We are a young company that sells water data to flood-warning services and lake authorities. We need a moored, unmanned solar catamaran that measures water level and quality and reports by mobile radio. The first stations must be on customers' water next season, so that we learn from real use.

A station lies on rivers and lakes through rain, waves and gusts of 30 m/s, and swings freely on its mooring. Two people tow it, launch it and visit it by small boat. Nobody boards it afloat. Ashore it must stand on its own floats.

Our sensors are fixed: a water probe, 50 mm across and 280 mm long, and an echo sounder with an M24 x 1.5 stem, which needs 0.3 m of water beneath it. Customers will add instruments of their own, including 1 kg of small weather sensors up high.

The maker is a small aluminium fabricator with one welder. It can spend €15,000 once on tooling.

| Need | Target or limit |
|---|---|
| Volume | 25 a year |
| Cost to build | €12,000 |
| Size on the trailer | 2.7 m long, 2.05 m wide, 2.0 m high |
| Mass without payload | 120 kg |
| Payload | 20 kg, on four M6 at 120 x 300 mm |
| Power | mean 4 W at 12.8 V, 240 h without sun |
| Mooring pull | 1,000 N level, line three times the depth, deck above water |
| Hand on the stern, afloat | 250 N, stern above water |
| Person on the deck, strapped to the trailer | 800 N |
| Probe's sensing tips | at least 250 mm under the surface |
| Water depth | from 1 m |
| Controls and plugs used afloat | within 600 mm of the sternmost point |
| Electronics | sealed to IP67 |

The designer's answer:

**What the water and the trailer ask**

- Energy: 4 W x 240 h = 960 Wh in reserve, and 96 Wh to collect each day.
- Mooring: 1,000 N level, with about 354 N downward from the line's slope. A 30 m/s gust on the housing takes 563 Pa x 0.69 m² x 1.2 = 466 N of that, which leaves half for current and waves.
- Ashore: 800 N on one end of the deck.
- Afloat: 102 to 109 kg by estimate, and 20 kg more with payload.

**Decisions**

1. **The solar modules form a wedge.** Laid flat, 280 W of modules cover 1.74 m² of a 2.0 m² deck and leave no place to work. With the sun 15° high they give 280 x sin 15° = 72 W. I put one 100 W module at 60° facing aft and two of 90 W at 30° facing forward. The same sun gives 97 W from astern or 127 W from ahead. Broadside it is only 53 W, but the craft swings.

2. **One mould makes both floats.** A welded box float has four seams of 2.4 m, so 50 floats need 480 m of watertight weld a year from one welder. Capped plastic pipe needs no mould, but has blunt ends and needs brackets to raise the deck. I choose rotationally moulded HDPE with a 4 mm wall. The float is symmetrical, so one aluminium mould serves both sides and the tooling money. It is 2,390 mm long and 290 mm wide, with saddles moulded on. About 120 litres of closed-cell foam in each (3.83 kg at 32 kg/m³) keep a holed float up.

3. **Two round tubes carry the floats.** They are 6061-T6, 30 x 5 mm, 965 mm apart. A person on the stern tread puts 800 x 1,308/965 = 1,084 N on the aft tube, 68 % of it on the near float. With 250 N of the craft's weight, that is 990 N x 245 mm = 243 N m at the deck clamp. Through the locating-pin hole the section modulus is about 1,630 mm³, so the stress is 149 MPa, against a yield near 240. A 25 x 3 tube would reach 238 MPa even without the hole.

4. **The floats may shrink.** One per cent over 965 mm is 10 mm. The aft passage is round and locates the float; the fore one is 24 mm longer than it is high. Pinned collars hold the floats sideways, and 1 mm shims take up the saddle's moulded width.

5. **The deck is welded from stock tube.** The side rails are 60 x 30 x 3, in 6061-T6. With a 2 mm wall in 6063-T6, a person at the deck's corner would put 104 MPa in one of them, and it would bend for good, as welded 6063 yields at 65 MPa or so. The third millimetre adds 1.7 kg in all, which sinks the craft less than 2 mm. The end rails are 60 x 30 x 2 and the cross members 40 x 30 x 2, in 6063-T6. The 5052 floor trays and tread plates are the templates for their own rivet holes, drilled after welding, so weld distortion doesn't spoil the fit. This keeps the frame off a milling machine and serves the cost aim.

6. **The mooring pulls low and near the middle.** An eye on the bow rail gives a bow-down moment of 1,000 x 0.255 + 354 x 1.055 = 628 N m. Two eyes under the deck, 195 mm over the keels and 375 mm ahead of the centre of mass, give 1,000 x 0.13 + 354 x 0.375 = 263 N m. Each hangs on a post that is braced to the next cross member. The price is that the bridle must be shackled on ashore.

7. **The steep module is the hatch.** A door in the side loses, because the cross tubes' ends keep a boat 920 mm from the middle line. The lid hinges at the ridge and opens 80°. At about 8.5 kg it needs 8.5 x 9.81 x 0.34 = 28 N m when level. Two 150 N gas springs on a 133 mm lever give 40 N m. Slotted stays stop the lid about 4 mm before the springs run out. Two screwdriver latches hold it shut.

8. **The sensors slide down after launching.** A fixed pipe would put the sounder 290 mm below the keels, and the craft couldn't stand ashore. A 63 x 3 PVC pipe therefore travels 300 mm in an acetal guide and an aluminium clamp. Raised, the sounder stays 10 mm above the keels. The pipe sinks by its weight, about 18 N in air and half that when down, and a cord raises it. If a current jams it, the foot needs ballast. A long M6 rod brings the clamp's knob aft into the stern slot. The probe stands loose in the pipe and lifts out by its lead under the open lid.

9. **Hands stay at the stern.** Switches and plugs face aft on the box. The housing only sheds rain; a bought IP67 enclosure does the sealing, and stays shut afloat.

10. **The heavy things sit near the middle.** The battery is lithium iron phosphate, 12.8 V and 100 Ah, so the reserve uses 960 of 1,280 Wh. The payload's four M6 lie between box and battery; their middle is within 10 mm of the estimated centre of mass, fore and aft.

11. **The aerial stands above the modules.** It sits on a 30 mm square mast that leans 25° forward. A crossbar takes the weather sensors. A 30 m/s gust puts about 60 N on both, and about 15 MPa in the mast at its upper screw.

**Bought parts**

Solar modules, battery, two charge controllers, enclosure, hinges, gas springs, latch bushes, aerial, sensors, plugs, fasteners and the stern's printed mark are bought. The logger board is our own.

**Leads that survive spray**

- Each module has its own lead to a keyed M12 plug; the two forward modules join inside the box, on one controller.
- The battery leads are 6 mm², with a 30 A fuse on the plus post. At their full rating the modules would give 280/12.8 = 22 A.
- Leads come down behind the rafters in clamps, clear of stays and latches, and loop below their plugs to drip.
- The sensor leads have slack for the 300 mm travel.

**Making 25 a year**

- Frame tubes: sawn, drilled in jigs, TIG welded; closed tubes can drain.
- Trays, panels, brackets: laser-cut and bent 5052, which needs no dedicated press tools. Side panels, ridge strips and crossbar are powder-coated.
- Tread plates: pierced and embossed on a turret press.
- Collars, pins, cleats: turned from bar.
- Clamp caps and clamp block: milled 6061-T6, anodised.
- Spacers, shims, thrust washers: acetal, turned or laser-cut.
- Mast cap: printed in ASA, because its cable way bends.

**Assembly**

1. Weld the deck; lay on the sheets, drill through them and rivet.
2. Fit cleats and mooring eyes; stick the mark on the stern rail.
3. Build the sensor holder on the bench and pass it up through the floor.
4. Clamp on the cross tubes, pin the inner collars, slide on the foamed floats, then shim and pin the outer collars.
5. Fit the closed box and the battery, switches off.
6. Bolt on the housing, step the mast, drop in the probe and plug in the leads.
7. Hang the lid, fit the latches, plug in the lid module's lead, then fit the side panels.

Box and battery are serviced ashore, the battery through a side panel.

**Check against the brief**

- Volume: to be tested; the welder's hours aren't worked out.
- Cost and tooling: not costed; a priced parts list and a mould quote must show both. One float mould, stock tube and bought modules serve it.
- Size: met; 2,390 x 1,840 x 1,745 mm, within 2,700 x 2,050 x 2,000.
- Mass: 102 to 109 kg by estimate; to be weighed.
- Payload: the fixing pattern is met; the floor under 20 kg in waves is to be tested.
- Power reserve: met at a 4 W mean with a full, new battery, 960 of 1,280 Wh; the real consumption is to be tested. The losses by cold and age, and the darkest month's yield, must be worked out. In frost the battery's protection may stop charging, which calls for a heated battery.
- Mooring pull: to be tested. I estimate the lowest deck about 50 mm over the water at 1,000 N, or 30 mm with payload.
- Hand on the stern: to be tested; estimated at 40 mm left at 250 N, or 20 mm with payload. This is the weak spot: about 35 kg puts the stern under and 45 kg tips the craft. Slim floats keep it light and towable, so the stern rail carries a mark: "Do not board, 25 kg at most on the stern". A mark won't stop a swimmer or a visitor who leans too hard, so the mooring instructions must give the limit too, and keep stations away from bathing places. The hazard stays open: the sterns need more buoyancy, or the buyer must agree to the limit.
- Person ashore: the cross tube holds, even with the person at the corner: (800 x 1,445/965 x 83 % + 250) N x 245 mm = 305 N m, or 187 MPa against 240. There one side rail takes up to all 800 N, 480 mm aft of the tube: 384 N m. Through the bolt holes its section modulus is about 5,140 mm³, so the stress is 75 MPa, against the 105 MPa or so at which welded 6061 yields. It is to be tested, like treads, clamps and saddles. The cross member beside the treads isn't shown to hold: as a simple beam it gets 800 x 930/4 = 186 N m, or 75 MPa against 65. Its end fixity must be worked out, or its wall thickened.
- Gusts and weather sensors: the mast is low in stress; the crossbar reaches half its yield before wind on the sensors is counted, so that load must be worked out, and the crossbar and the shut lid are to be tested.
- Water level: not shown. The craft swings over an uneven bed, so how sounder and satellite height give the level must be worked out.
- Probe depth: 118 mm over the keels when raised, so 300 - 118 + 130 = 312 mm at the estimated draught, against 250. Met in still water if the draught is confirmed; to be tested in waves.
- Water depth: met; the sounder's face lies 420 mm down and needs 300 mm more, so 0.72 m of the 1 m.
- Reach: met; switches and plugs lie within 535 mm of the transoms, against 600, measured along the craft. The probe's pipe is 650 mm away, so the probe is drawn by its lead.
- IP67: the enclosure is rated; it is to be tested again with its holes and sockets. The battery stands outside it with its own protection circuit, so it is itself one rated IP67; an IP65 battery withstands jets of water, but not immersion.

design.py (build123d, millimetres) builds the pieces and their assembly, and ends with product, the parts list, where each made piece names the folder of its shop programs. Its other words: bodies: what moves as one, the first standing still; joins: how the copies of a body hold; joints: a tree, each at 0 in the pose drawn; after: joints that move first; holds_by: the pair that keeps a setting, or hand, or load; loose: taken away before the rest moves; stops: copies that meet at the end of a range; loops: pins that close a linkage; springs: their two ends; cables: drawn only; order: each copy with the way it comes from, and how far; show: about six seconds of the product at work; comes_out: pulls right out; along: threaded on before the wire is fixed; digs: goes into the ground; carries: the load of its use; yearly: how many are made in a year; spec: the ratings, loads, sizes and flows of such a product; tools: tool points with their payload. Part 1 of 4:

FILE: design.py
"""Moored solar catamaran that measures water level and quality.

Sizes are given in the craft's own frame: x from the deck's stern edge to the bow, y to port, z up from the keels.
"""

import functools
import math

from build123d import *


X, Y, Z = Vector(1, 0, 0), Vector(0, 1, 0), Vector(0, 0, 1)
UP, DOWN = (Align.CENTER, Align.CENTER, Align.MIN), (Align.CENTER, Align.CENTER, Align.MAX)
SIDES = (-1, 1)  # starboard, port
CRAFT = Rot(0, 0, 90)  # the assembly lies with its stern toward -y

# ---- Stock and holes
WALL, TUBE_R = 2, 2  # wall and corner of rectangular tube; only the side rails have a thicker wall
SHEET = 2
EDGE_BREAK = 0.3  # on both sides of the cut rims of side panels, tread plates, trays, roof channel, ridge strips and crossbar
CLEAR = {3: 3.4, 4: 4.5, 5: 5.5, 6: 6.6, 8: 9, 12: 13}
CORE = {4: 3.3, 5: 4.2, 6: 5, 8: 6.8}
DRILL_POINT = 118
RIVET_HOLE = 4.1  # in the welded frames these are drilled through the sheets, after welding
ACCESS_SCREW, ACCESS_NUT = 12, 18  # let an M6 head or socket into a tube, so that it clamps one wall only
RIVET_NUT = {4: (6, 9, 1, 10, 4.5), 5: (7, 10, 1, 12, 5.5), 6: (9, 13, 1.5, 14, 6.5)}  # hole, head, head's height, body, thread
REDUCED_NUT = (9, 9.9, 0.6, 13.9, 6.5)  # M6 with a reduced head
SPRING_PIN_D = 5  # ISO 8752, in plain drilled holes

# ---- Deck
DECK_L, DECK_W, DECK_Z = 2030, 990, 350
RAIL_W, RAIL_H = 30, 60
SIDE_RAIL_WALL = 3  # ashore, a person at the deck's corner loads one side rail alone
RAIL_Y, INNER_Y, OUTER_Y = (DECK_W - RAIL_W) / 2, DECK_W / 2 - RAIL_W, DECK_W / 2
MEMBER_W, MEMBER_H = 40, 30
EDGE_X, BOX_MEMBER_X, SEAM_X, BATTERY_MEMBER_X, FORE_MEMBER_X = 300, 654, 870, (1064, 1290), 1510  # middles of the cross members
STRINGER, SLOT_W = 20, 120
# The treads bear a person ashore. Afloat the stern takes 25 kg at most, so the craft is not boarded: clamp, uphaul, switches and
# plugs lie within 430 of the stern edge, and are worked from a boat without leaning on the deck. The box is opened ashore only.
TREAD_L, TREAD_W, TREAD_T, TREAD_GAP = 293, 432, 3, 1  # a plate lies on the frame along all four edges
TREAD_X, TREAD_Y, TREAD_Z = EDGE_X - TREAD_GAP - TREAD_L / 2, 262, DECK_Z + TREAD_T  # the middle of its lugs and rivets, and its top
LUG_L, LUG_W, LUG_H, LUG_PITCH, LUG_COUNT = 28, 4, 1.5, 36, (7, 11)
RIVET_EDGE, RIVET_PITCH = 9, 172
RIVET_Y = [side * (TREAD_Y + k * RIVET_PITCH) for side in SIDES for k in (-1, 0, 1)]
TRAY_W, TRAY_H, WELD_ROOM = 2 * INNER_Y - 2, 18, 6
AFT_TRAY_X, FORE_TRAY_X = (EDGE_X + TREAD_GAP, SEAM_X - TREAD_GAP), (BATTERY_MEMBER_X[0] - MEMBER_W / 2, DECK_L - EDGE_X - TREAD_GAP)  # the ends of their flanges
TONGUE_LAP, TONGUE_RELIEF = 10, 6  # a flat tongue of the fore tray lies on the rails, and closes the floor up to the aft tray
FLOOR_Z = DECK_Z + SHEET  # the floor inside the housing
DRAIN_D, DRAIN_Y, RAIL_DRAIN_X = 8, 400, (200, DECK_L / 2, DECK_L - 200)  # in the trays, and low in every closed tube
PAYLOAD_X, PAYLOAD_HOLES = (SEAM_X + BATTERY_MEMBER_X[0]) / 2, (120, 300)  # four M6 for further instruments, amidships, where they leave the trim alone
CLEAT_X, CLEAT_SPAN, CLEAT_POST_D, CLEAT_POST_H, CLEAT_BAR_D, CLEAT_BAR_L, CLEAT_BAR_Z, CLEAT_HOLE = 82, 72, 16, 50, 10, 235, 40, 10
# The bridle pulls at two braced posts under the deck, 65 over the water and near the middle, so that the bows stay up
EYE_Y, EYE_Z, EYE_SHANK, EYE_SLEEVE_D, EYE_POST_Z, BRACE_ANGLE = 240, 195, 60, 20, 175, 28
MARK = (400, 50, 1)  # on the stern rail's aft face, where a boat or a swimmer comes up

# ---- Cross tubes and their fittings
TUBE_D, TUBE_WALL, TUBE_X, TUBE_L = 30, 5, (495, 1460), (1755, 1840)  # the ends stay open, so that they drain
TUBE_CHAMFER = 0.5  # on both rims of each end; it spares the hand, and leads the tube into collars and floats
TUBE_BORE, TUBE_Z = TUBE_D - 2 * TUBE_WALL, DECK_Z - RAIL_H - TUBE_D / 2
TUBE_SEAT_D = TUBE_D + 0.6  # takes the thickest stock tube, anodised
CLAMP_SPAN, CAP_L, CAP_EAR, CAP_R, CAP_GAP = 80, 100, 20, 23, 0.4
CAP_PIN_L, CAP_PIN_HOLE = 20, 6.5  # locates the tube in its cap
SLEEVE_D, SLEEVE_WALL, SLEEVE_PLAY = 16, 3.5, 0.5  # welded into the rail and dressed flush
COLLAR_D, COLLAR_FLANGE, COLLAR_HUB_D, COLLAR_L, COLLAR_PIN = 56, 5, 37, 22, 15
SPACER_D, SPACER_BORE, SPACER_L, FLOAT_PLAY = 40, TUBE_D + 1, 48, 0.5
THRUST_W, THRUST_T = 57.5, 4  # an oblong washer fills the flat floor of each fore recess and takes the spacer's thrust and wear off the hull
SHIM_T = 1  # none, one or two go behind each collar, to suit a saddle that is moulded 2 too wide or too narrow

# ---- Hull: x from the transom's top edge, z from the flat on which it stands
HULL_X, HULL_Y = -85, 725
HULL_WALL, FOAM_GAP = 4, 2  # the foam that fills it shrinks from the wall
# x, half width, keel, gunwale, crown, fullness of the bottom, radius of the gunwale
HULL_ROWS = [
    (-20, 88, 128, 266, 288, 1.6, 19),
    (60, 99, 96, 257, 279, 1.8, 18),
    (200, 122, 45, 241, 262, 2.7, 14),
    (400, 140, 8, 226, 245, 3.4, 11),
    (700, 145, -1, 221, 241, 3.6, 11),
    (1100, 145, -3, 221, 241, 3.6, 11),
    (1500, 139, -1, 223, 243, 3.5, 11),
    (1800, 125, 15, 238, 260, 3.0, 11),
    (2050, 99, 62, 258, 282, 2.4, 11),
    (2220, 68, 135, 281, 306, 2.0, 11),
    (2320, 43, 205, 301, 324, 2.0, 11),
    (2372, 26, 268, 315, 332, 2.0, 11),
    (2390, 18, 302, 321, 335, 2.0, 11),
]
HULL_STATIONS = 26
TRANSOM_TOP, TRANSOM_RAKE, HULL_END_R = 290, 16, 10
# The raised deck with its two saddles: corners (x, z, radius) from the side and (x, y, radius) from above
CREST_SIDE = [(4, 255, 0), (4, 292, 0), (260, 260, 900), (375, 258, 70), (560, 341, 110), (645, 330, 45), (700, 258, 14), (1410, 260, 14), (1475, 348, 24), (1575, 344, 120), (1745, 264, 80), (1900, 274, 600), (2120, 303, 0), (2120, 245, 0), (1700, 210, 0), (400, 210, 0)]
CREST_PLAN = [(25, 76, 25), (330, 97, 1500), (1100, 97, 4000), (1740, 85, 500)]
CREST_TIP, CREST_TIP_R, CREST_R, CREST_BLEND = 2120, 16, 10, 3
PASSAGE_D, RECESS_D, RECESS_DRAFT, RECESS_Y = TUBE_D + 1, 61, 30, (89, 74)  # the floors of the aft and fore recesses
PASSAGE_DRAFT, PASSAGE_R = 0.5, 7  # the taper from the middle outward, for the mould's loose pins, and the rounding of the mouths
PASSAGE_STRETCH = (0, 24)  # the fore passage is oblong, as the hull's length varies by 1 % with shrinkage, and with warmth
SPACER_Y = RECESS_Y[1] + THRUST_T + FLOAT_PLAY
COLLAR_Y = (RECESS_Y[0] + FLOAT_PLAY + SHIM_T, SPACER_Y + SPACER_L + SHIM_T)  # from the hull's middle
VENT_X, TRANSOM_PLUG_DROP, INSERT_X, INSERT_Y = 190, 50, 50, 40
BOSS_D, BOSS_FLANGE, BOSS_SPIGOT_D, BOSS_L, PLUG_D, PLUG_PITCH, PLUG_L = 28, 3, 20, 20, 12, 1.5, 18

# ---- Housing: a cover that sheds rain and lets air and spray water out. Box and plugs are sealed, and boots close the battery's posts.
# Its frame is clamped on the welded deck, and the feet are drilled through the deck's sleeves. The holes for side panels, latches
# and roof modules are also drilled after welding, from templates that are set on the foot bolts and the ridge.
# On the steep face u runs up the slope and n outward; on the roof r runs down to the bow.
SLOPE_ANGLE, SLOPE_X = 60, 307
U = Vector(math.cos(math.radians(SLOPE_ANGLE)), 0, math.sin(math.radians(SLOPE_ANGLE)))
N = U.cross(Y)
SLOPE = Plane((SLOPE_X, 0, DECK_Z), x_dir=U, z_dir=N)
RIDGE_U, RIDGE_N, ROOF_L, ROOF_H, RAFTER = 747, 25, 1175, 50, 30
ROOF = Plane(SLOPE.from_local_coords((RIDGE_U, 0, RIDGE_N)), x_dir=-N, z_dir=U)
FOOT_L, FOOT_T, FOOT_HOLES, FOOT_X = 120, 8, (76, 108), (302, 1655)  # from the plate's outer end
OUTER_BOLT_X, INNER_BOLT_X = ([x + way * s for x, way in zip(FOOT_X, (1, -1))] for s in FOOT_HOLES)
FOOT_DRAIN_Z = 14  # over the foot plate
POST_X, POST_W = 1623, 50
CHANNEL_W, CHANNEL_H = 200, 30  # closes the gap between the roof modules
ROOF_SEAL_W, ROOF_SEAL_T, ROOF_SEAL_DRAWN = 6, 2.4, 2.1  # sponge strips of 3/32 inch on the channel, which the modules' inner flanges squeeze by a third
PANEL_N, PANEL_U, PANEL_Z, PANEL_X, PANEL_R = -6, 717, 376, 1596, (25, 15, 15, 20)  # the side panel's edges and corners
PANEL_SCREW_N, PANEL_SCREW_U, PANEL_SCREW_R, PANEL_SCREW_DROP = -20, (386, 664), [70 + 336 * k for k in range(4)], 41
PANEL_FLANGE, PANEL_FLANGE_OVER = 31, 18  # stiffens the lower edge, and drops over the inner foot bolts on grommets
PANEL_HOLE, PANEL_SLOT = 6.6, 16  # wide holes for its M5 screws, and a slot for the fore grommet
STRIP_W, STRIP_RIVET_PITCH, STRIP_RIVET_COUNT, STRIP_END = 16, 90, 5, 10  # keeps driven rain from under a roof module's upper end
SEAL_W, SEAL_T, SEAL_WALL, SEAL_U, SEAL_Y = 10, 8, 1.5, (40, 680), 485  # a hollow strip along each side; the shut lid squeezes it to LID_N with 0.1 N a mm

# ---- Solar modules: length, width, depth, cells along, cells across
STERN_MODULE, ROOF_MODULE = (670, 1000, 35, 4, 9), (1220, 440, 30, 12, 3)
MODULE_WALL, MODULE_LIP, MODULE_FLANGE, GLASS_T, GLASS_DROP, CELL_MARGIN, CELL_GAP, BUSBARS = 1.5, 11, 25, 4, 1.5, 18, 3.5, 5
GLASS_ROOM = 1.5  # for the silicone bed in the frame
JUNCTION, JUNCTION_GLAND, STERN_JUNCTION_X, ROOF_JUNCTION_X = (90, 110, 18), 16, 255, -440
LID_U, LID_N = 21, 5.5
LID_MID, LID_TOP = LID_U + STERN_MODULE[0] / 2, LID_U + STERN_MODULE[0]
LID_HOLE_U = [LID_MID + way * (STERN_MODULE[0] - MODULE_FLANGE) / 2 for way in (-1, 1)]
ROOF_MODULE_R, ROOF_MODULE_Y = 593, 280
ROOF_HOLE_X, ROOF_HOLE_Y = 305, 206

# ---- Lid fittings
LID_RANGE, HINGE_U, HINGE_N, HINGE_Y = 80, 696, 30, 250
HINGE_L, HINGE_T, HINGE_KNUCKLE, HINGE_PIN, HINGE_CRANK, HINGE_HOLES, HINGE_RIVET_U = 80, 2.5, 9, 4, (40, 28), 50, 712
BUSH_D, BUSH_BORE, BUSH_NECK_D, BUSH_NECK, BUSH_COLLAR, BUSH_JOURNAL_D, BUSH_JOURNAL = 14, 5.2, 10, 2.5, 5, 7.9, 6.5
BUSH_L = BUSH_NECK + BUSH_COLLAR + BUSH_JOURNAL
STRUT_L, STRUT_STROKE, STRUT_TUBE_D, STRUT_ROD_D, STRUT_BODY = 365, 150, 15, 6, 180
STRUT_EYE_D, STRUT_EYE_HOLE, STRUT_EYE_T, STRUT_SHOULDER = 14, 8.1, 6, 16
STRUT_FOOT, STRUT_HEAD = (344, -15), (563, 17)  # u, n; gas spring and stay share both pivots
STRUT_SHUT = math.dist(STRUT_FOOT, STRUT_HEAD)
LID_RAIL_Y = 442.5
STRUT_Y = LID_RAIL_Y + BUSH_L - BUSH_JOURNAL / 2
LID_RAIL_T, LID_RAIL_W, LID_RAIL_H, LID_RAIL_L, LID_RAIL_TAB, LID_RAIL_RELIEF, LID_RAIL_SCREW_Y = 4, 37, 26, 666, (28, 59), 6, 456
LID_RAIL_N = LID_N - RIVET_NUT[6][2] - LID_RAIL_T
STAY_W, STAY_T, STAY_PLAY, STAY_POST_HOLE = 20, 2, 0.4, 16
LATCH_U, KEEPER_N, KEEPER_D, KEEPER_L = 109, 17, 10, 23
SPINDLE_HEAD_D, SPINDLE_HEAD, SPINDLE_D, SPINDLE_FLATS, SPINDLE_SLOT = 14, 4, 9.95, 7, (1.5, 2)
LATCH_BUSH = dict(bore=10, d=12, long=7, flange=18, t=1)
LATCH_SPRING = dict(wire=1.4, outer=15, active_coils=3, free_length=20, fitted_length=10)  # 45 N, whose friction keeps the open hook up
WASHER = {4: (4.3, 9, 0.8), 5: (5.3, 10, 1), 6: (6.4, 12, 1.6), 10: (10.5, 20, 2)}  # ISO 7089: bore, outside, thickness
LARGE_WASHER = {4: (4.3, 12, 1), 5: (5.3, 15, 1)}  # ISO 7093
HOOK_T, HOOK_HUB, HOOK_TAIL, HOOK_WEB, HOOK_BEAK, STOP_L, STOP_DROP = 3, 10, 24, 8, 19, 50, 19
HOOK_R = KEEPER_N - PANEL_SCREW_N

# ---- Mast: s runs up it from the ridge's height
MAST_LEAN, MAST, MAST_S = 25, 30, (-145, 745)
MAST_UP = Vector(math.sin(math.radians(MAST_LEAN)), 0, math.cos(math.radians(MAST_LEAN)))
MAST_FORE = Y.cross(MAST_UP)
MAST_PLANE = Plane((741, 0, 1026), x_dir=MAST_FORE, z_dir=MAST_UP)
SOCKET, SOCKET_TOP, MAST_BOLT_S = 35, 95, (-125, 80)
CHEEK_T, CHEEK = 3, [(30, -4, 0), (72, -4, 3), (80, -100, 3), (64, -100, 3), (30, -48, 0)]  # r, height over the roof
CHANNEL_NOTCH = (62, 37)
CROSSBAR_L, CROSSBAR_H, CROSSBAR_FLANGE, CROSSBAR_T, CROSSBAR_S, CROSSBAR_HOLES = 650, 50, 22, 3, 520, (10, 28)
GROMMET_S, GROMMET_HOLE = 572, 12
MAST_CAP_D, MAST_CAP_H, MAST_CAP_AFT, MAST_CAP_SPIGOT, MAST_CAP_DEEP, MAST_CAP_BORE, MAST_CAP_SCREW = 46, 26, 2, 25.6, 22, 12.4, 11
AERIAL_D, AERIAL_H, AERIAL_STUD_D, AERIAL_STUD = 46, 18, 12, 10

# ---- Probe holder, beside the box. It stands drawn up, as for launching; afloat it sinks by its weight through its whole
# travel, which takes the probe's tips 310 to 340 under the water. Its own x points aft, and its y to starboard
HOLDER_X, HOLDER_Y, HOLDER_Z, HOLDER_TRAVEL, PIPE_D, PIPE_WALL = 565, 55, 10, 300, 63, 3
END_D, END_SOCKET, END_SOCKET_D, END_WEB, STOP_RING_H, HEAD_RING_H = 90, 35, 63.4, 15, 20, 40
SOUNDER_D, SOUNDER_H, SOUNDER_FLATS, SOUNDER_STEM, FINE_PITCH = 44, 20, 36, 24, 1.5
SONDE_D, SONDE_L, SONDE_GUARD, SONDE_TIP, SONDE_GLAND = 40, 280, 45, 30, 12
BUMPER_D, BUMPER_H, BUMPER_Z = 50, 20, (90, 250)  # round and tapered at both ends; they leave 3 a side in the narrowest stock pipe
FOOT_Z, FOOT_H, SEAT_BOLT_Z, FOOT_DRAIN_Y = HOLDER_Z + SOUNDER_H, END_WEB + END_SOCKET, 70, -26
BLOCK_T, GUIDE_R, CLAMP_R, BLOCK_BACK, BLOCK_SCREW_Y = 20, 48, 41, 49, 31
GUIDE_BORE, CLAMP_BORE = 63.8, 63.6  # the clamp's when open; for a stock pipe of 63 to 63.3
GUIDE_Z, CLAMP_Z = 180, 290
STOP_RING_Z, HEAD_RING_Z = GUIDE_Z - STOP_RING_H, CLAMP_Z + BLOCK_T + HOLDER_TRAVEL
PIPE_Z = (FOOT_Z + END_WEB, HEAD_RING_Z + HEAD_RING_H)  # low enough for the probe to lift out under the open lid, ashore too
PIPE_SLOT_L, PIPE_SLOT_W, PIPE_SLOT_Z, PIPE_SLOT_Y = 50, 10, 65, 10
# The sounder's lead rises in a conduit of its own outside the pipe, and is threaded through before its plug is wired.
# The conduit runs in a keyway of the guide, and so keeps the pipe from turning.
CONDUIT_Y, CONDUIT_D, CONDUIT_BORE, CONDUIT_SEAT_D, CONDUIT_SEAT, CONDUIT_PLAY, KEYWAY_W = 38, 8, 6, 8.2, (8, 22), 0.5, 10
CONDUIT_Z = (FOOT_Z + FOOT_H - CONDUIT_SEAT[0] + CONDUIT_PLAY, HEAD_RING_Z + CONDUIT_SEAT[1] - CONDUIT_PLAY)  # the pipe shrinks more in the cold
LEAD_HOLE_D, LEAD_HOLE_Z = 16, 58
# The clamp's screw is a long rod, and its knob presses on the aft ear through a sleeve: so the knob stands in the stern slot.
EAR_L, EAR_W, EAR_R, SLIT, CLAMP_ROD_L, CLAMP_ROD_OUT = 66, 42, 9, 14, 380, 10
CLAMP_SLEEVE_D, CLAMP_SLEEVE_WALL, CLAMP_SLEEVE_L, KNOB_HUB, KNOB_H, KNOB_TURNS = 10, 1.5, 290, 10, 21, 4
HANGER, HANGER_BORE, HANGER_SCREW_Y = (20, 110, 30), 11, 45  # carries the sleeve, and leads the uphaul
CORD_D, CORD_ANGLE, CORD_HOLE, CORD_MOUTH = 4, 45, 6, 9  # the uphaul, by which the holder is let down and raised
HOLDER_POST, HOLDER_POST_Z = (80, BOX_MEMBER_X - MEMBER_W / 2 - HOLDER_X - BLOCK_BACK), (GUIDE_Z - 10, DECK_Z - WELD_ROOM)
HOLDER_OPENING = 104  # in the aft tray; the head ring fills it when the holder is down

# ---- Battery (group 31)
BATTERY, BATTERY_POST, POST_D, POST_H, FUSE_H = (172, 330, 215), (-50, 125), 20, 5, 20
POST_BOOT_D, POST_BOOT_H, POST_BOOT_WALL, POST_BOOT_LIP, POST_BOOT_NOSE = 34, (45, 16), 2, 3.5, 36  # the heights are for plus and minus
POST_BOOT_GRIP = (19, 6.3)  # the bores of lip and nose, which post and lug stretch by 5 % or more
BATTERY_X = sum(BATTERY_MEMBER_X) / 2
CRADLE_H, CRADLE_PLAY, CRADLE_RELIEF, CRADLE_RIVETS, MAT_T, HOLD_BAR_L, ROD_L = 25, 1, 8, (100, 240), 3, 256, 265
BATTERY_Z = FLOOR_Z + SHEET + MAT_T
BATTERY_TOP = BATTERY_Z + BATTERY[2]

# ---- Electronics box, from its middle and its underside
BOX_X, BOX_Y = 600, -205  # just behind the hatch
BOX, BOX_LID_H, BOX_WALL, BOX_R, BOX_FEET, BOX_FOOT, BOX_FOOT_T = (300, 400, 140), 40, 3, 14, (220, 430), (30, 50), 4
BOX_Z = FLOOR_Z + BOX_FOOT_T  # it stands on its lugs, clear of the floor's rivets and of spray water
BOX_SCREWS = (BOX[0] - 2 * BOX_R, BOX[1] - 2 * BOX_R)
PLATE, PLATE_Z, PLATE_CORNER, PLATE_SCREWS = (284, 384), 11, 36, (256, 280)
CHARGER, CHARGER_AT, CHARGER_HOLES = (100, 113, 40), [(62, -126), (62, -6)], (88, 90)
FUSE_BLOCK, FUSE_BLOCK_AT, FUSE_BLOCK_HOLES = (60, 90, 30), (-85, 95), 104
BOARD, BOARD_AT, BOARD_HOLES, STANDOFF_H = (160, 100, 1.6), (40, 122), (150, 90), 10
BOARD_PLUGS = {"supply": (-70, -25), "sonde": (70, -22), "sounder": (70, 22), "satellite": (55, 41), "mobile": (-55, 41)}
PORT_Y, PORT_Z, VENT_PLUG_X = (70, 110, 150), (60, 110), 80  # switches and sockets face the hatch
M12_PORT = dict(thread=16, flats=19, nut=22, mate=12, plug_d=20, plug_l=46)
BATTERY_PORT = dict(thread=20, flats=24, nut=26, mate=16, plug_d=26, plug_l=56)
SOLAR_D, BATTERY_LEAD_D, COAX_D, SENSOR_LEAD_D, WIRE_D, THIN_WIRE_D = 6.5, 6, 3, 4, 4.5, 3  # wires of 4 and of 1.5 mm2
LARGE_CLIP, SMALL_CLIP = dict(d=13, w=12, t=1.4, reach=14.5, hole=5.3, screw=5), dict(d=7, w=10, t=1.2, reach=11.5, hole=4.4, screw=4)
RAFTER_CLIP_U = (180, 420, 580)  # the lowest holds the leads behind the rafter until they are past the swing of the lid stay's tail
RIDGE_CLIP_Y, TRAY_CLIP_X, TRAY_CLIP_Y, HATCH_CLIP_X, HATCH_CLIP_Y = (170, 370), (1120, 800, 600), -435, 400, (330, 130)


def place(point, z=Z, x=None):
    """A place with its z, and its x if given, along these ways."""
    return Location(Plane(point, x_dir=x, z_dir=z))


def slope(u, y, n):
    return SLOPE.from_local_coords((u, y, n))


def roof(r, y, high):
    return ROOF.from_local_coords((r, y, high))


def mast(fore, y, s):
    return MAST_PLANE.from_local_coords((fore, y, s))


def box(x, y, z):
    return Vector(BOX_X + x, BOX_Y + y, BOX_Z + z)


def holder(x, y, z):
    return Vector(HOLDER_X - x, HOLDER_Y - y, z)


def corners_of(size, at=(0, 0)):
    return [(at[0] + a * size[0] / 2, at[1] + b * size[1] / 2) for a in (-1, 1) for b in (-1, 1)]


def outline(corners):
    """A face through corners (u, v, radius)."""
    with BuildSketch() as face:
        Polygon(*[c[:2] for c in corners], align=None)
        for u, v, radius in corners:
            if radius:
                fillet(face.vertices().sort_by_distance((u, v, 0))[0], radius)
    return face.sketch


def turned(profile):
    """A body turned about z through points (radius, z)."""
    with BuildPart() as body:
        with BuildSketch(Plane.XZ):
            Polygon(*profile, align=None)
        revolve(axis=Axis.Z)
    return body.part


def hexagon(flats, z, height):
    with BuildPart() as body:
        with BuildSketch(Plane.XY.offset(z)):
            RegularPolygon(flats / 2, 6, major_radius=False)
        extrude(amount=height)
    return body.part


def hole(at, along, d, depth=None, **more):
    """A drilled hole; without a depth it goes through one wall of a tube."""
    return dict(at=list(at), along=list(along), d=d, depth=depth or WALL + d / 2, **more)


def drill(holes):
    """Cuts the holes from the piece in work; threads stand at their major diameter."""
    for h in holes:
        with Locations(place(h["at"], h["along"])):
            Cylinder(h.get("ream", h["d"]) / 2, h["depth"], align=UP, mode=Mode.SUBTRACT)
            if "tap" in h:
                Cylinder(h["tap"] / 2, h["tap_depth"], align=UP, mode=Mode.SUBTRACT)
            if "countersink" in h:
                Cone(h["countersink"] / 2, 0, h["countersink"] / 2, align=UP, mode=Mode.SUBTRACT)
            if "point" in h:
                with Locations((0, 0, h["depth"])):
                    Cone(h["d"] / 2, 0, h["d"] / 2 / math.tan(math.radians(h["point"] / 2)), align=UP, mode=Mode.SUBTRACT)


def cut(w, h, start, end, mitre=(0, 0), bevel=(0, 0), wall=WALL):
    """A length of rectangular tube along x, w wide and h high, with the angles of its two ends."""
    return dict(w=w, h=h, ends=(start, end), mitre=mitre, bevel=bevel, wall=wall)


def sawn(length):
    start, end = length["ends"]
    with BuildPart() as tube:
        with BuildSketch(Plane.YZ.offset(start - RAIL_H)):
            RectangleRounded(length["w"], length["h"], TUBE_R)
            Rectangle(length["w"] - 2 * length["wall"], length["h"] - 2 * length["wall"], mode=Mode.SUBTRACT)
        extrude(amount=end - start + 2 * RAIL_H)
        for x, mitre, bevel, keep in zip((start, end), length["mitre"], length["bevel"], (Keep.TOP, Keep.BOTTOM)):
            split(bisect_by=Plane((x, 0, 0), z_dir=(1, -math.tan(math.radians(mitre)), -math.tan(math.radians(bevel)))), keep=keep)
    return tube.part


def bend_radius(t):
    return t if t < 3 else t + 1


def angle_section(base, rise, t):
    """Sheet that lies from 0 to base and is bent up there."""
    r = bend_radius(t)
    return outline([(0, 0, 0), (base, 0, r + t), (base, rise, 0), (base - t, rise, 0), (base - t, t, r), (0, t, 0)])


def channel_section(width, rise, t):
    half = width / 2
    return outline([(-half, rise, 0), (-half, 0, 2 * t), (half, 0, 2 * t), (half, rise, 0), (half - t, rise, 0), (half - t, t, t), (t - half, t, t), (t - half, rise, 0)])


def pierce(holes, t):
    """Cuts holes (x, y, d) through the sheet that lies on z = 0."""
    for d in sorted({h[2] for h in holes}):
        with Locations(*[h[:2] for h in holes if h[2] == d]):
            Cylinder(d / 2, t, align=UP, mode=Mode.SUBTRACT)


def ring(bore, outside, high):
    with BuildPart() as body:
        Cylinder(outside / 2, high, align=UP)
        pierce([(0, 0, bore)], high)
    return body.part


# ======== Hulls
def faired(rows, count):
    """Rows at steps that shorten toward the bow, on curves that pass through the given ones and never overshoot them."""
    steps = [math.dist(a[:3], b[:3]) for a, b in zip(rows, rows[1:])]
    rates = [[(v - u) / h for u, v in zip(a, b)] for a, b, h in zip(rows, rows[1:], steps)]
    slopes = [rates[0], *([2 * p * q / (p + q) if p * q > 0 else 0 for p, q in zip(a, b)] for a, b in zip(rates, rates[1:])), rates[-1]]
    out = []
    for i in range(count):
        s, k = sum(steps) * math.sin(math.pi / 2.2 * i / (count - 1)) / math.sin(math.pi / 2.2), 0
        while k < len(steps) - 1 and s > steps[k]:
            s, k = s - steps[k], k + 1
        t, h = s / steps[k], steps[k]
        out.append([(1 + 2 * t) * (1 - t) ** 2 * a + t * (1 - t) ** 2 * h * p + t * t * (3 - 2 * t) * b + t * t * (t - 1) * h * q for a, b, p, q in zip(rows[k], rows[k + 1], slopes[k], slopes[k + 1])])
    return out


def bowed(x, centre, r, start, end, steps=4):
    """A spline along an arc across the hull."""
    angles = [start + (end - start) * k / steps for k in range(steps + 1)]
    points = [Vector(x, centre[0] + r * math.cos(a), centre[1] + r * math.sin(a)) for a in angles]
    ways = [Vector(0, -math.sin(a), math.cos(a)) * r * (end - start) / steps for a in (start, end)]
    return Edge.make_spline(points, ways, parameters=list(range(steps + 1)), scale=False)


def hull_section(x, half, keel, gunwale, crown, full, r):
    """A round bottom, a rounded gunwale on each side and a cambered deck."""
    high = crown - gunwale
    camber = ((half - r) ** 2 + high**2 - r**2) / (2 * (high - r))
    turn = math.atan2(camber - high, half - r)
    rays = [math.pi * k / 12 for k in range(13)]
    reach = [(abs(math.cos(a)) ** full + abs(math.sin(a)) ** full) ** (-1 / full) for a in rays]
    bottom = [Vector(x, half * q * math.cos(a), gunwale - (gunwale - keel) * q * math.sin(a)) for a, q in zip(rays, reach)]
    step = (gunwale - keel) * math.pi / 12
    return Wire([
        Edge.make_spline(bottom, [Vector(0, 0, -step), Vector(0, 0, step)], parameters=list(range(13)), scale=False),
        bowed(x, (r - half, gunwale), r, math.pi, math.pi - turn),
        bowed(x, (0, crown - camber), camber, math.pi - turn, turn),
        bowed(x, (half - r, gunwale), r, turn, 0),
    ])


def transom_plane(wall=0):
    rake = math.radians(TRANSOM_RAKE)
    return Plane((0, 0, TRANSOM_TOP), x_dir=(0, -1, 0), z_dir=(-math.cos(rake), 0, -math.sin(rake))).offset(-wall)


def tube_passage(floor, stretch, wall):
    """The way of a cross tube through its saddle, with a recess for the collar at each end."""
    draft, depth = math.radians(RECESS_DRAFT), floor - wall
    recess = RECESS_D / 2 + wall * math.tan(math.pi / 4 - draft / 2)
    waist, mouth = PASSAGE_D / 2 + wall, PASSAGE_D / 2 + wall + depth * math.tan(math.radians(PASSAGE_DRAFT))
    half = [(mouth, depth, PASSAGE_R - wall), (recess, depth, max(CREST_BLEND + wall, 0)), (recess + TUBE_D * math.tan(draft), depth + TUBE_D, 0), (0, depth + TUBE_D, 0)]
    section = Plane.YZ * outline([(waist, 0, 0), *half, *[(r, -z, corner) for r, z, corner in half[::-1]]])
    with BuildPart() as passage:
        if stretch:
            revolve(Pos(-stretch / 2, 0, 0) * section, Axis((-stretch / 2, 0, 0), Z), 180)
            extrude(section, stretch / 2, both=True)
            add(passage.part, rotation=(0, 0, 180))
        else:
            revolve(section.rotate(Axis.Z, -90), Axis.Z)
    return passage.part


def hull_loft(wall):
    """The float from its transom to its stem; wall draws each face in, or out if it is negative."""
    rows, sections = faired(HULL_ROWS, HULL_STATIONS), []
    for k, (x, half, keel, gunwale, crown, full, r) in enumerate(rows):
        a, b = rows[max(k - 1, 0)], rows[min(k + 1, len(rows) - 1)]
        thick = [wall * math.hypot(1, (b[i] - a[i]) / (b[0] - a[0])) for i in (1, 2, 4)]
        sections.append(hull_section(x, half - thick[0], keel + thick[1], gunwale, crown - thick[2], full, r - wall))
    with BuildPart() as lofted:
        add(Solid.make_loft(sections))
        split(bisect_by=transom_plane(wall), keep=Keep.BOTTOM)
    return lofted.part


PASSAGES = [Location((x - HULL_X, 0, TUBE_Z), (90, 0, 0)) for x in TUBE_X]


def hull_crest(wall):
    side = outline(CREST_SIDE)
    plan = outline([*CREST_PLAN, (CREST_TIP, 0, CREST_TIP_R), *[(x, -y, r) for x, y, r in CREST_PLAN[::-1]]])
    if wall:
        side, plan = offset(side, -wall), offset(plan, -wall)
    with BuildPart() as crest:
        extrude(Plane.XZ * side, HULL_Y, both=True)
        extrude(plan, 2 * DECK_Z, dir=Z, mode=Mode.INTERSECT)
        top = [e for f in crest.faces() if f.normal_at().Z > 0.01 for e in f.edges()]
        fillet([e for e in top if abs(e.center().Y) > 1], CREST_R - wall)
        for at, floor, stretch in zip(PASSAGES, RECESS_Y, PASSAGE_STRETCH):
            with Locations(at):
                add(tube_passage(floor, stretch, wall), mode=Mode.SUBTRACT)
    return crest.part


@functools.cache
def hull_form(wall=0):
    """The float's outer form, or with wall the room inside it."""
    with BuildPart() as float_body:
        add(hull_loft(wall))
        if wall:
            split(bisect_by=Plane.YZ.offset(HULL_ROWS[-1][0] - wall), keep=Keep.BOTTOM)
        fillet(float_body.faces().filter_by(GeomType.PLANE).edges(), HULL_END_R - wall)
        split(bisect_by=Plane.XY.offset(wall), keep=Keep.TOP)
    with BuildPart() as crest:
        add(hull_crest(wall))
        mouths = [wire for face in crest.faces() if abs(face.normal_at().Y) > 0.9 and face.area > RECESS_D**2 for wire in face.inner_wires()]
        fillet([edge for wire in mouths for edge in wire.edges()], CREST_R - wall)
    with BuildPart() as form:
        add(float_body.part)
        add(crest.part)
        deck = max(form.faces(), key=lambda f: len(f.edges()) * len(f.inner_wires()))
        fillet(deck.inner_wires().edges(), CREST_BLEND + wall)
    return form.part


def stern_deck(x, y):
    """A place on the sloping deck behind the aft saddle."""
    a, b = (Vector(u, y, v) for u, v, _ in CREST_SIDE[1:3])
    return place(a + (b - a) * ((x - a.X) / (b.X - a.X)), (b - a).cross(Y))


HULL_BOSSES = [stern_deck(VENT_X, 0), transom_plane().location * Pos(0, -TRANSOM_PLUG_DROP, 0)]
HULL_INSERTS = [stern_deck(INSERT_X, side * INSERT_Y) for side in SIDES]
HULL_HOLES = [hole(at.position, -at.z_axis.direction, d, BOSS_L) for places, d in ((HULL_BOSSES, BOSS_SPIGOT_D), (HULL_INSERTS, RIVET_NUT[6][0])) for at in places]


def make_hull():
    with BuildPart() as hull:
        add(hull_form())
        add(hull_form(HULL_WALL), mode=Mode.SUBTRACT)
        drill(HULL_HOLES)
    return hull.part


def make_hull_foam():
    """Closed-cell foam, poured in through the deck's boss, keeps a holed float up"""
    with BuildPart() as foam:
        add(hull_form(HULL_WALL + FOAM_GAP))
        drill(HULL_HOLES)
    return foam.part


def make_plug_boss():
    """Spin-welded into the hull; takes a plug by which it is filled, vented and drained."""
    bore, spigot, flange, end = PLUG_D / 2, BOSS_SPIGOT_D / 2, BOSS_D / 2, BOSS_FLANGE - BOSS_L
    with BuildPart() as boss:
        add(turned([(bore, end), (spigot - 1, end), (spigot, end + 1), (spigot, 0), (flange, 0), (flange, BOSS_FLANGE - 1), (flange - 1, BOSS_FLANGE), (bore, BOSS_FLANGE)]))
    return boss.part


# ======== Cross tubes
def cross_tube_holes(k):
    return [
        *[hole((side * (HULL_Y + way * (COLLAR_Y[k] + COLLAR_PIN)), 0, TUBE_D / 2), -Z, CLEAR[5], TUBE_D + 3) for side in SIDES for way in (-1, 1)],
        *[hole((side * RAIL_Y, 0, -TUBE_D / 2), Z, CAP_PIN_HOLE, TUBE_WALL + 4) for side in SIDES],
        *[hole((side * TUBE_L[k] / 2, 0, 0), -side * X, TUBE_BORE, 2 * TUBE_CHAMFER, countersink=TUBE_BORE + 2 * TUBE_CHAMFER) for side in SIDES],
    ]


def cross_tube(k):
    with BuildPart() as tube:
        with BuildSketch(Plane.YZ):
            Circle(TUBE_D / 2)
            Circle(TUBE_BORE / 2, mode=Mode.SUBTRACT)
        extrude(amount=TUBE_L[k] / 2, both=True)
        chamfer(tube.edges().filter_by(GeomType.CIRCLE).group_by(SortBy.RADIUS)[-1], TUBE_CHAMFER)
        drill(cross_tube_holes(k))
    return tube.part


def make_aft_cross_tube():
    return cross_tube(0)


def make_fore_cross_tube():
    return cross_tube(1)


COLLAR_HOLES = [hole((COLLAR_HUB_D / 2, 0, COLLAR_PIN), -X, CLEAR[5], COLLAR_HUB_D + 3)]


def make_collar():
    bore, hub, flange = TUBE_SEAT_D / 2, COLLAR_HUB_D / 2, COLLAR_D / 2
    with BuildPart() as collar:
        add(turned([(bore, 0), (flange, 0), (flange, COLLAR_FLANGE), (hub, COLLAR_FLANGE), (hub, COLLAR_L), (bore, COLLAR_L)]))
        rings = collar.edges().filter_by(GeomType.CIRCLE)
        chamfer([e for e in rings if abs(e.radius - hub) > 0.1 or e.center().Z > COLLAR_FLANGE + 1], 0.5)
        drill(COLLAR_HOLES)
    return collar.part


def make_spacer():
    with BuildPart() as spacer:
        Cylinder(SPACER_D / 2, SPACER_L, align=UP)
        Cylinder(SPACER_BORE / 2, SPACER_L, align=UP, mode=Mode.SUBTRACT)
        chamfer(spacer.edges().filter_by(GeomType.CIRCLE), 0.5)
    return spacer.part


def make_shim():
    return ring(SPACER_BORE, COLLAR_D, SHIM_T)


def make_thrust_washer():
    """Its slot matches the fore passage; it moves with the hull, and the spacer slides on it."""
    with BuildPart() as washer:
        with BuildSketch():
            SlotCenterToCenter(PASSAGE_STRETCH[1], THRUST_W)
            SlotCenterToCenter(PASSAGE_STRETCH[1], PASSAGE_D, mode=Mode.SUBTRACT)
        extrude(amount=THRUST_T)
    return washer.part


CAP_TOP = TUBE_D / 2 - CAP_GAP
CAP_HOLES = [
    *[hole((way * CLAMP_SPAN / 2, CAP_TOP, RAIL_W / 2), -Y, CORE[8], CAP_EAR + 7, tap=8, tap_depth=CAP_EAR + 3) for way in (-1, 1)],
    hole((0, -CAP_R, RAIL_W / 2), Y, SPRING_PIN_D, CAP_PIN_L),
]


def clamp_cap_outline():
    """A saddle about the tube's axis; its ears stop just short of the rail, so that it grips the tube before they land."""
    with BuildSketch() as saddle:
        with Locations((0, CAP_TOP - CAP_EAR / 2)):
            RectangleRounded(CAP_L, CAP_EAR, 2)
        Circle(CAP_R)
        with Locations((0, CAP_TOP + CAP_R / 2)):
            Rectangle(CAP_L, CAP_R, mode=Mode.SUBTRACT)
        fillet([v for v in saddle.vertices() if abs(v.Y - CAP_TOP + CAP_EAR) < 0.01 and abs(v.X) < CAP_R], EAR_R)
        with Locations((0, TUBE_SEAT_D / 2)):
            SlotCenterToCenter(TUBE_D, TUBE_SEAT_D, rotation=90, mode=Mode.SUBTRACT)
        chamfer([v for v in saddle.vertices() if abs(v.Y - CAP_TOP) < 0.01 and abs(abs(v.X) - TUBE_SEAT_D / 2) < 0.01], 1)
    return saddle.sketch


def make_clamp_cap():
    with BuildPart() as cap:
        extrude(clamp_cap_outline(), RAIL_W, dir=Z)
        drill(CAP_HOLES)
    return cap.part


def make_crush_sleeve():
    """Passes through one wall of a rail and stands on the other."""
    return ring(SLEEVE_D - 2 * SLEEVE_WALL, SLEEVE_D, RAIL_H - SIDE_RAIL_WALL)


# ======== Deck
CLEAT_POST_X = [x + way * CLEAT_SPAN / 2 for x in (CLEAT_X, DECK_L - CLEAT_X) for way in (-1, 1)]
CLAMP_BOLT_X = [x + way * CLAMP_SPAN / 2 for x in TUBE_X for way in (-1, 1)]
TOP_SLEEVE_X = CLAMP_BOLT_X + OUTER_BOLT_X + INNER_BOLT_X
TREAD_RIVET_X = TREAD_L / 2 - RIVET_EDGE
EDGE_RIVET = RIVET_EDGE + TREAD_GAP
OUTER_RIVET_Y = [y for y in RIVET_Y if abs(y) > TREAD_Y - 1]


def side_rail_cut(side):
    return cut(RAIL_W, RAIL_H, RAIL_W / 2, DECK_L - RAIL_W / 2, mitre=(-45 * side, 45 * side), wall=SIDE_RAIL_WALL)


SIDE_RAIL_HOLES = [
    *[hole((x, 0, way * RAIL_H / 2), -way * Z, d) for way, d in ((1, SLEEVE_D + SLEEVE_PLAY), (-1, CLEAR[8])) for x in TOP_SLEEVE_X],
    *[hole((x, 0, way * RAIL_H / 2), -way * Z, d) for way, d in ((-1, SLEEVE_D + SLEEVE_PLAY), (1, CLEAR[8])) for x in CLEAT_POST_X],
    *[hole((x, 0, -RAIL_H / 2), Z, DRAIN_D) for x in RAIL_DRAIN_X],
]
END_RAIL_CUT = cut(RAIL_W, RAIL_H, -RAIL_Y, RAIL_Y, mitre=(45, -45))
END_RAIL_HOLES = [hole((side * DRAIN_Y, 0, -RAIL_H / 2), Z, DRAIN_D) for side in SIDES]
END_RAIL_MATCHED = [hole((y, 0, RAIL_H / 2), -Z, RIVET_HOLE) for y in RIVET_Y]
MEMBER_CUT = cut(MEMBER_W, MEMBER_H, -INNER_Y, INNER_Y)
EDGE_MEMBER_HOLES = [hole((side * y, 0, -MEMBER_H / 2), Z, d) for y, d in ((DRAIN_Y, DRAIN_D), (HANGER_SCREW_Y, RIVET_NUT[5][0])) for side in SIDES]  # the aft one carries the hanger
EDGE_MEMBER_MATCHED = [hole((y, way * EDGE_RIVET, MEMBER_H / 2), -Z, RIVET_HOLE) for y in RIVET_Y for way in (-1, 1)]
CROSS_MEMBER_HOLES = [hole((0, 0, -MEMBER_H / 2), Z, ACCESS_NUT)]  # for a tie rod's nut, and to drain
CROSS_MEMBER_MATCHED = [*[hole((y, 0, MEMBER_H / 2), -Z, RIVET_HOLE) for y in OUTER_RIVET_Y], hole((0, 0, MEMBER_H / 2), -Z, CLEAR[6])]
STRINGER_L = EDGE_X - MEMBER_W / 2 - RAIL_W
STRINGER_CUT = cut(STRINGER, STRINGER, -STRINGER_L / 2, STRINGER_L / 2)
VENT_HOLE = [hole((0, 0, -STRINGER / 2), Z, RIVET_HOLE)]
EYE_POST_CUT = cut(MEMBER_H, MEMBER_W, EYE_POST_Z, DECK_Z - MEMBER_H)  # its foot stays open, and drains
EYE_POST_HOLES = [hole((EYE_Z, 0, way * MEMBER_W / 2), -way * Z, d) for way, d in ((-1, EYE_SLEEVE_D + SLEEVE_PLAY), (1, CLEAR[12]))]
BRACE_L = (BATTERY_MEMBER_X[1] - BATTERY_MEMBER_X[0] - MEMBER_W) / math.cos(math.radians(BRACE_ANGLE))
BRACE_CUT = cut(STRINGER, STRINGER, 0, BRACE_L, bevel=(-BRACE_ANGLE, -BRACE_ANGLE))
BRACE_HOLES = [hole((BRACE_L - STRINGER / 2, 0, -STRINGER / 2), Z, RIVET_HOLE)]


def tube_piece(length, holes):
    with BuildPart() as piece:
        add(sawn(length))
        drill(holes)
    return piece.part


def make_starboard_rail():
    return tube_piece(side_rail_cut(-1), SIDE_RAIL_HOLES)


def make_port_rail():
    return tube_piece(side_rail_cut(1), SIDE_RAIL_HOLES)


def make_end_rail():
    return tube_piece(END_RAIL_CUT, END_RAIL_HOLES + END_RAIL_MATCHED)


def make_edge_member():
    return tube_piece(MEMBER_CUT, EDGE_MEMBER_HOLES + EDGE_MEMBER_MATCHED)


def make_cross_member():
    return tube_piece(MEMBER_CUT, CROSS_MEMBER_HOLES + CROSS_MEMBER_MATCHED)


def make_stringer():
    return tube_piece(STRINGER_CUT, VENT_HOLE)


def make_mooring_post():
    return tube_piece(EYE_POST_CUT, EYE_POST_HOLES)


def make_mooring_brace():
    return tube_piece(BRACE_CUT, BRACE_HOLES)


def make_eye_sleeve():
    """Passes through the post's aft wall and stands on the fore one."""
    return ring(EYE_SLEEVE_D - 2 * SLEEVE_WALL, EYE_SLEEVE_D, MEMBER_W - WALL)


TREAD_HOLES = [(way * TREAD_RIVET_X, k * RIVET_PITCH, RIVET_HOLE) for way in (-1, 1) for k in (-1, 0, 1)]
LUGS = [((i - (LUG_COUNT[0] - 1) / 2) * LUG_PITCH, (j - (LUG_COUNT[1] - 1) / 2) * LUG_PITCH, 45 if (i + j) % 2 else -45) for i in range(LUG_COUNT[0]) for j in range(LUG_COUNT[1])]


def tread_middle(hand):
    """x points to the housing; hand is 1 where the side rail lies to the left."""
    return hand * ((SLOT_W + TREAD_W) / 2 - TREAD_Y)


def tread_cleat_holes(hand):
    return [(x - TREAD_X, hand * (RAIL_Y - TREAD_Y), CLEAT_HOLE) for x in CLEAT_POST_X[:2]]


def tread_plate(hand):
    with BuildPart() as lug:
        with BuildSketch():
            SlotOverall(LUG_L + 2 * LUG_H, LUG_W + 2 * LUG_H)
        extrude(amount=LUG_H, taper=45)
    with BuildPart() as plate:
        with Locations((0, tread_middle(hand), 0)):
            Box(TREAD_L, TREAD_W, TREAD_T, align=UP)
        for z, mode in ((TREAD_T, Mode.ADD), (0, Mode.SUBTRACT)):  # the tread is embossed
            with Locations(*[Location((x, y, z), (0, 0, angle)) for x, y, angle in LUGS]):
                add(lug.part, mode=mode)
        pierce(TREAD_HOLES + tread_cleat_holes(hand), TREAD_T)
    return plate.part


def make_right_tread_plate():
    return tread_plate(-1)


def make_left_tread_plate():
    return tread_plate(1)


AFT_TRAY_RIVETS = [(x, y) for x in (EDGE_X + EDGE_RIVET, SEAM_X - EDGE_RIVET) for y in RIVET_Y] + [(BOX_MEMBER_X, y) for y in OUTER_RIVET_Y]
FORE_TRAY_RIVETS = [(x, y) for x in (SEAM_X + EDGE_RIVET, DECK_L - EDGE_X - EDGE_RIVET) for y in RIVET_Y] + [(x, y) for x in (*BATTERY_MEMBER_X, FORE_MEMBER_X) for y in OUTER_RIVET_Y]
CRADLE_RIVET_AT = corners_of(CRADLE_RIVETS, (BATTERY_X, 0))
BOX_BOLT_AT = corners_of(BOX_FEET, (BOX_X, BOX_Y))
ROD_AT = [(x, 0) for x in BATTERY_MEMBER_X]
PAYLOAD_NUT_AT = corners_of(PAYLOAD_HOLES, (PAYLOAD_X, 0))
TRAY_CLIP_AT, HATCH_CLIP_AT = [(x, TRAY_CLIP_Y) for x in TRAY_CLIP_X], [(HATCH_CLIP_X, y) for y in HATCH_CLIP_Y]
AFT_TRAY_HOLES = [
    *[(x, y, RIVET_HOLE) for x, y in AFT_TRAY_RIVETS],
    *[(x, y, RIVET_NUT[LARGE_CLIP["screw"]][0]) for x, y in TRAY_CLIP_AT[1:] + HATCH_CLIP_AT],
    *[(x, y, CLEAR[6]) for x, y in BOX_BOLT_AT],
    *[(EDGE_X + 2 * MEMBER_W, side * DRAIN_Y, DRAIN_D) for side in SIDES],
    (HOLDER_X, HOLDER_Y, HOLDER_OPENING),
]

FORE_TRAY_HOLES = [
    *[(x, y, RIVET_HOLE) for x, y in FORE_TRAY_RIVETS + CRADLE_RIVET_AT],
    (*TRAY_CLIP_AT[0], RIVET_NUT[LARGE_CLIP["screw"]][0]),
    *[(x, y, RIVET_NUT[6][0]) for x, y in PAYLOAD_NUT_AT],
    *[(x, y, CLEAR[6]) for x, y in ROD_AT],
    *[(DECK_L - EDGE_X - 2 * MEMBER_W, side * DRAIN_Y, DRAIN_D) for side in SIDES],
]


def tray(ends):
    """A floor tray; x from the aft end of its flanges."""
    with BuildPart() as floor:
        extrude(Plane.YZ * channel_section(TRAY_W, TRAY_H, SHEET), ends[1] - ends[0], dir=X)
    return floor.part


def tray_holes(ends, holes):
    return [(x - ends[0], y, d) for x, y, d in holes]


def tray_tongue():
    """A notch on each side frees the tongue from the flanges' bends."""
    tip, flat, wing = SEAM_X + TREAD_GAP - FORE_TRAY_X[0], TRAY_W / 2 - SHEET - bend_radius(SHEET), INNER_Y + TONGUE_LAP
    notch = flat - TONGUE_RELIEF / 2
    half = [(TONGUE_RELIEF, flat, 0), (0, flat, 0), (0, notch, 2.5), (-TONGUE_RELIEF, notch, 2.5), (-TONGUE_RELIEF, wing, 3), (tip, wing, 3)]
    return outline([*half, *[(x, -y, r) for x, y, r in half[::-1]]])


def make_aft_tray():
    with BuildPart() as floor:
        add(tray(AFT_TRAY_X))
        pierce(tray_holes(AFT_TRAY_X, AFT_TRAY_HOLES), SHEET)
    return floor.part


def make_fore_tray():
    with BuildPart() as floor:
        add(tray(FORE_TRAY_X))
        extrude(tray_tongue(), SHEET, dir=Z)
        pierce(tray_holes(FORE_TRAY_X, FORE_TRAY_HOLES), SHEET)
    return floor.part


CLEAT_POST_TAP = hole((0, 0, 0), Z, CORE[8], 25, tap=8, tap_depth=19.5)
CLEAT_POST_HOLES = [hole((-CLEAT_POST_D / 2, 0, CLEAT_BAR_Z), X, CLEAT_BAR_D + 0.1, CLEAT_POST_D + 4)]


def make_cleat_post():
    with BuildPart() as post:
        Cylinder(CLEAT_POST_D / 2, CLEAT_POST_H, align=UP)
        chamfer(post.edges().filter_by(GeomType.CIRCLE).sort_by(Axis.Z)[-1], 1.5)
        chamfer(post.edges().filter_by(GeomType.CIRCLE).sort_by(Axis.Z)[0], 0.5)
        drill([CLEAT_POST_TAP, *CLEAT_POST_HOLES])
    return post.part


def make_cleat_bar():
    with BuildPart() as bar:
        Cylinder(CLEAT_BAR_D / 2, CLEAT_BAR_L)
        chamfer(bar.edges().filter_by(GeomType.CIRCLE), 1)
    return bar.part


# ======== Housing
ROOF_BEAM_CUT = cut(RAFTER, ROOF_H, -RAIL_Y, RAIL_Y, mitre=(45, -45))
HINGE_HOLE_Y = [side * HINGE_Y + way * HINGE_HOLES / 2 for side in SIDES for way in (-1, 1)]
BEAM_U = RIDGE_U - ROOF_H / 2
RIDGE_BEAM_HOLES = [
    *[hole((y, RAFTER / 2, HINGE_RIVET_U - BEAM_U), -Y, RIVET_HOLE) for y in HINGE_HOLE_Y],
    *[hole((side * y, RAFTER / 2, 0), -Y, RIVET_NUT[SMALL_CLIP["screw"]][0]) for side in SIDES for y in RIDGE_CLIP_Y],
]
STRIP_Y, STRIP_U = ROOF_MODULE_Y - ROOF_MODULE[1] / 2, RIDGE_U + 1 - STRIP_W / 2  # its inner end, and its middle
STRIP_L = OUTER_Y - TUBE_R - STRIP_Y
STRIP_HOLES = [(STRIP_END + k * STRIP_RIVET_PITCH, 0, RIVET_HOLE) for k in range(STRIP_RIVET_COUNT)]
RIDGE_BEAM_MATCHED = [hole((side * (STRIP_Y + y), -RAFTER / 2, STRIP_U - BEAM_U), Y, d) for side in SIDES for y, _, d in STRIP_HOLES]
EAVE_BEAM_HOLES = [hole((0, 0, -ROOF_H / 2), Z, DRAIN_D)]
ROOF_BOLT_R = [ROOF_MODULE_R + way * ROOF_HOLE_X for way in (-1, 1)]
STOP_AT = (LATCH_U - STOP_DROP, PANEL_SCREW_N + HOOK_HUB + SPRING_PIN_D / 2)


def roof_rafter_cut(side):
    return cut(RAFTER, ROOF_H, RAFTER / 2, ROOF_L - RAFTER / 2, mitre=(-45 * side, 45 * side))


def roof_rafter_matched(side):
    return [
        *[hole((r, side * RAFTER / 2, ROOF_H / 2 - PANEL_SCREW_DROP), -side * Y, RIVET_NUT[5][0]) for r in PANEL_SCREW_R],
        *[hole((r, side * (ROOF_MODULE_Y + ROOF_HOLE_Y - RAIL_Y), way * ROOF_H / 2), -way * Z, d) for way, d in ((1, CLEAR[6]), (-1, ACCESS_SCREW)) for r in ROOF_BOLT_R],
    ]


STEEP_RAFTER_CUT = cut(RAFTER, RAFTER, (FOOT_T + RAFTER / 2 * N.Z) / U.Z, RIDGE_U - ROOF_H, bevel=(SLOPE_ANGLE - 90, 0))


def steep_rafter_holes(side):
    middle = RAFTER / 2
    return [
        hole((STRUT_FOOT[0], side * middle, STRUT_FOOT[1] + middle), -side * Y, STAY_POST_HOLE, RAFTER + 7),
        *[hole((u, 0, -middle), Z, RIVET_NUT[LARGE_CLIP["screw"]][0]) for u in RAFTER_CLIP_U],
        hole(((FOOT_T + FOOT_DRAIN_Z + RAFTER * N.Z) / U.Z, 0, -middle), Z, DRAIN_D),
    ]


def steep_rafter_matched(side):
    """The holes that must meet the side panel's, and the latch's stop pin."""
    outer, middle = side * RAFTER / 2, RAFTER / 2
    return [
        *[hole((u, outer, PANEL_SCREW_N + middle), -side * Y, RIVET_NUT[5][0]) for u in PANEL_SCREW_U],
        hole((LATCH_U, outer, PANEL_SCREW_N + middle), -side * Y, LATCH_BUSH["d"] - 0.2, RAFTER + 6, ream=LATCH_BUSH["d"]),
        hole((STOP_AT[0], outer, STOP_AT[1] + middle), -side * Y, SPRING_PIN_D, RAFTER + 4),
    ]


POST_H_MID = (RIDGE_U - ROOF_H - (POST_X - SLOPE_X) * U.X) / U.Z - FOOT_T
POST_CUT = cut(RAFTER, POST_W, 0, POST_H_MID, bevel=(0, SLOPE_ANGLE - 90))
POST_HOLES = [hole((FOOT_DRAIN_Z, 0, -POST_W / 2), Z, DRAIN_D)]


def make_ridge_beam():
    return tube_piece(ROOF_BEAM_CUT, RIDGE_BEAM_HOLES + RIDGE_BEAM_MATCHED)


def make_ridge_strip():
    with BuildPart() as strip:
        with BuildSketch():
            RectangleRounded(STRIP_L, STRIP_W, 2, align=(Align.MIN, Align.CENTER))
        extrude(amount=SHEET)
        pierce(STRIP_HOLES, SHEET)
    return strip.part


def make_eave_beam():
    return tube_piece(ROOF_BEAM_CUT, EAVE_BEAM_HOLES)


def make_starboard_roof_rafter():
    return tube_piece(roof_rafter_cut(-1), roof_rafter_matched(-1))


def make_port_roof_rafter():
    return tube_piece(roof_rafter_cut(1), roof_rafter_matched(1))


def make_starboard_steep_rafter():
    return tube_piece(STEEP_RAFTER_CUT, steep_rafter_holes(-1) + steep_rafter_matched(-1))


def make_port_steep_rafter():
    return tube_piece(STEEP_RAFTER_CUT, steep_rafter_holes(1) + steep_rafter_matched(1))


def make_fore_post():
    return tube_piece(POST_CUT, POST_HOLES)


FOOT_PLATE_MATCHED = [hole((x, 0, 0), Z, CLEAR[8], FOOT_T + 1) for x in FOOT_HOLES]


def foot_plate_outline():
    with BuildSketch() as blank:
        RectangleRounded(FOOT_L, RAIL_W, 3, align=(Align.MIN, Align.CENTER))
    return blank.sketch


def make_foot_plate():
    with BuildPart() as plate:
        extrude(foot_plate_outline(), FOOT_T, dir=Z)
        drill(FOOT_PLATE_MATCHED)
    return plate.part


CHANNEL_L = ROOF_L - 2 * RAFTER
CHANNEL_MATCHED = [hole((r - RAFTER, side * (ROOF_MODULE_Y - ROOF_HOLE_Y), 0), Z, CLEAR[6]) for r in ROOF_BOLT_R for side in SIDES]


def make_roof_channel():
    """Closes the gap between the roof modules and carries their inner edges; it is fitted flanges down."""
    with BuildPart() as channel:
        extrude(Plane.YZ * channel_section(CHANNEL_W, CHANNEL_H, SHEET), CHANNEL_L, dir=X)
        Box(2 * CHANNEL_NOTCH[0], CHANNEL_NOTCH[1], SHEET, align=UP, mode=Mode.SUBTRACT)
        drill(CHANNEL_MATCHED)
    return channel.part


PANEL_SCREWS = [slope(u, 0, PANEL_SCREW_N) for u in PANEL_SCREW_U] + [roof(r, 0, -PANEL_SCREW_DROP) for r in PANEL_SCREW_R]


PANEL_Y, PANEL_ORIGIN = OUTER_Y + RIVET_NUT[5][2], Vector(SLOPE_X, 0, PANEL_Z)
PANEL_EDGE = SHEET + bend_radius(SHEET)  # where the flange's bend begins
PANEL_GROMMET_IN = PANEL_Y + SHEET - RAIL_Y


def on_panel(side, point):
    """A side panel lies on its outer face, with y up from its flange."""
    return side * (point - PANEL_ORIGIN).X, (point - PANEL_ORIGIN).Z


def panel_outline(side):
    aft = slope((PANEL_Z + PANEL_EDGE - DECK_Z - PANEL_N * N.Z) / U.Z, 0, PANEL_N)
    fore = slope(PANEL_U, 0, (PANEL_X - SLOPE_X - PANEL_U * U.X) / N.X)
    corners = [aft, Vector(PANEL_X, 0, aft.Z), fore, slope(PANEL_U, 0, PANEL_N)]
    return outline([(*on_panel(side, p), r) for p, r in zip(corners, PANEL_R)][::side])


def panel_holes(side):
    return [*[(*on_panel(side, p), PANEL_HOLE) for p in PANEL_SCREWS], (*on_panel(side, slope(LATCH_U, 0, PANEL_SCREW_N)), SPINDLE_HEAD_D + 2)]


def panel_grommets(side):
    return sorted(side * (x - SLOPE_X) for x in INNER_BOLT_X)
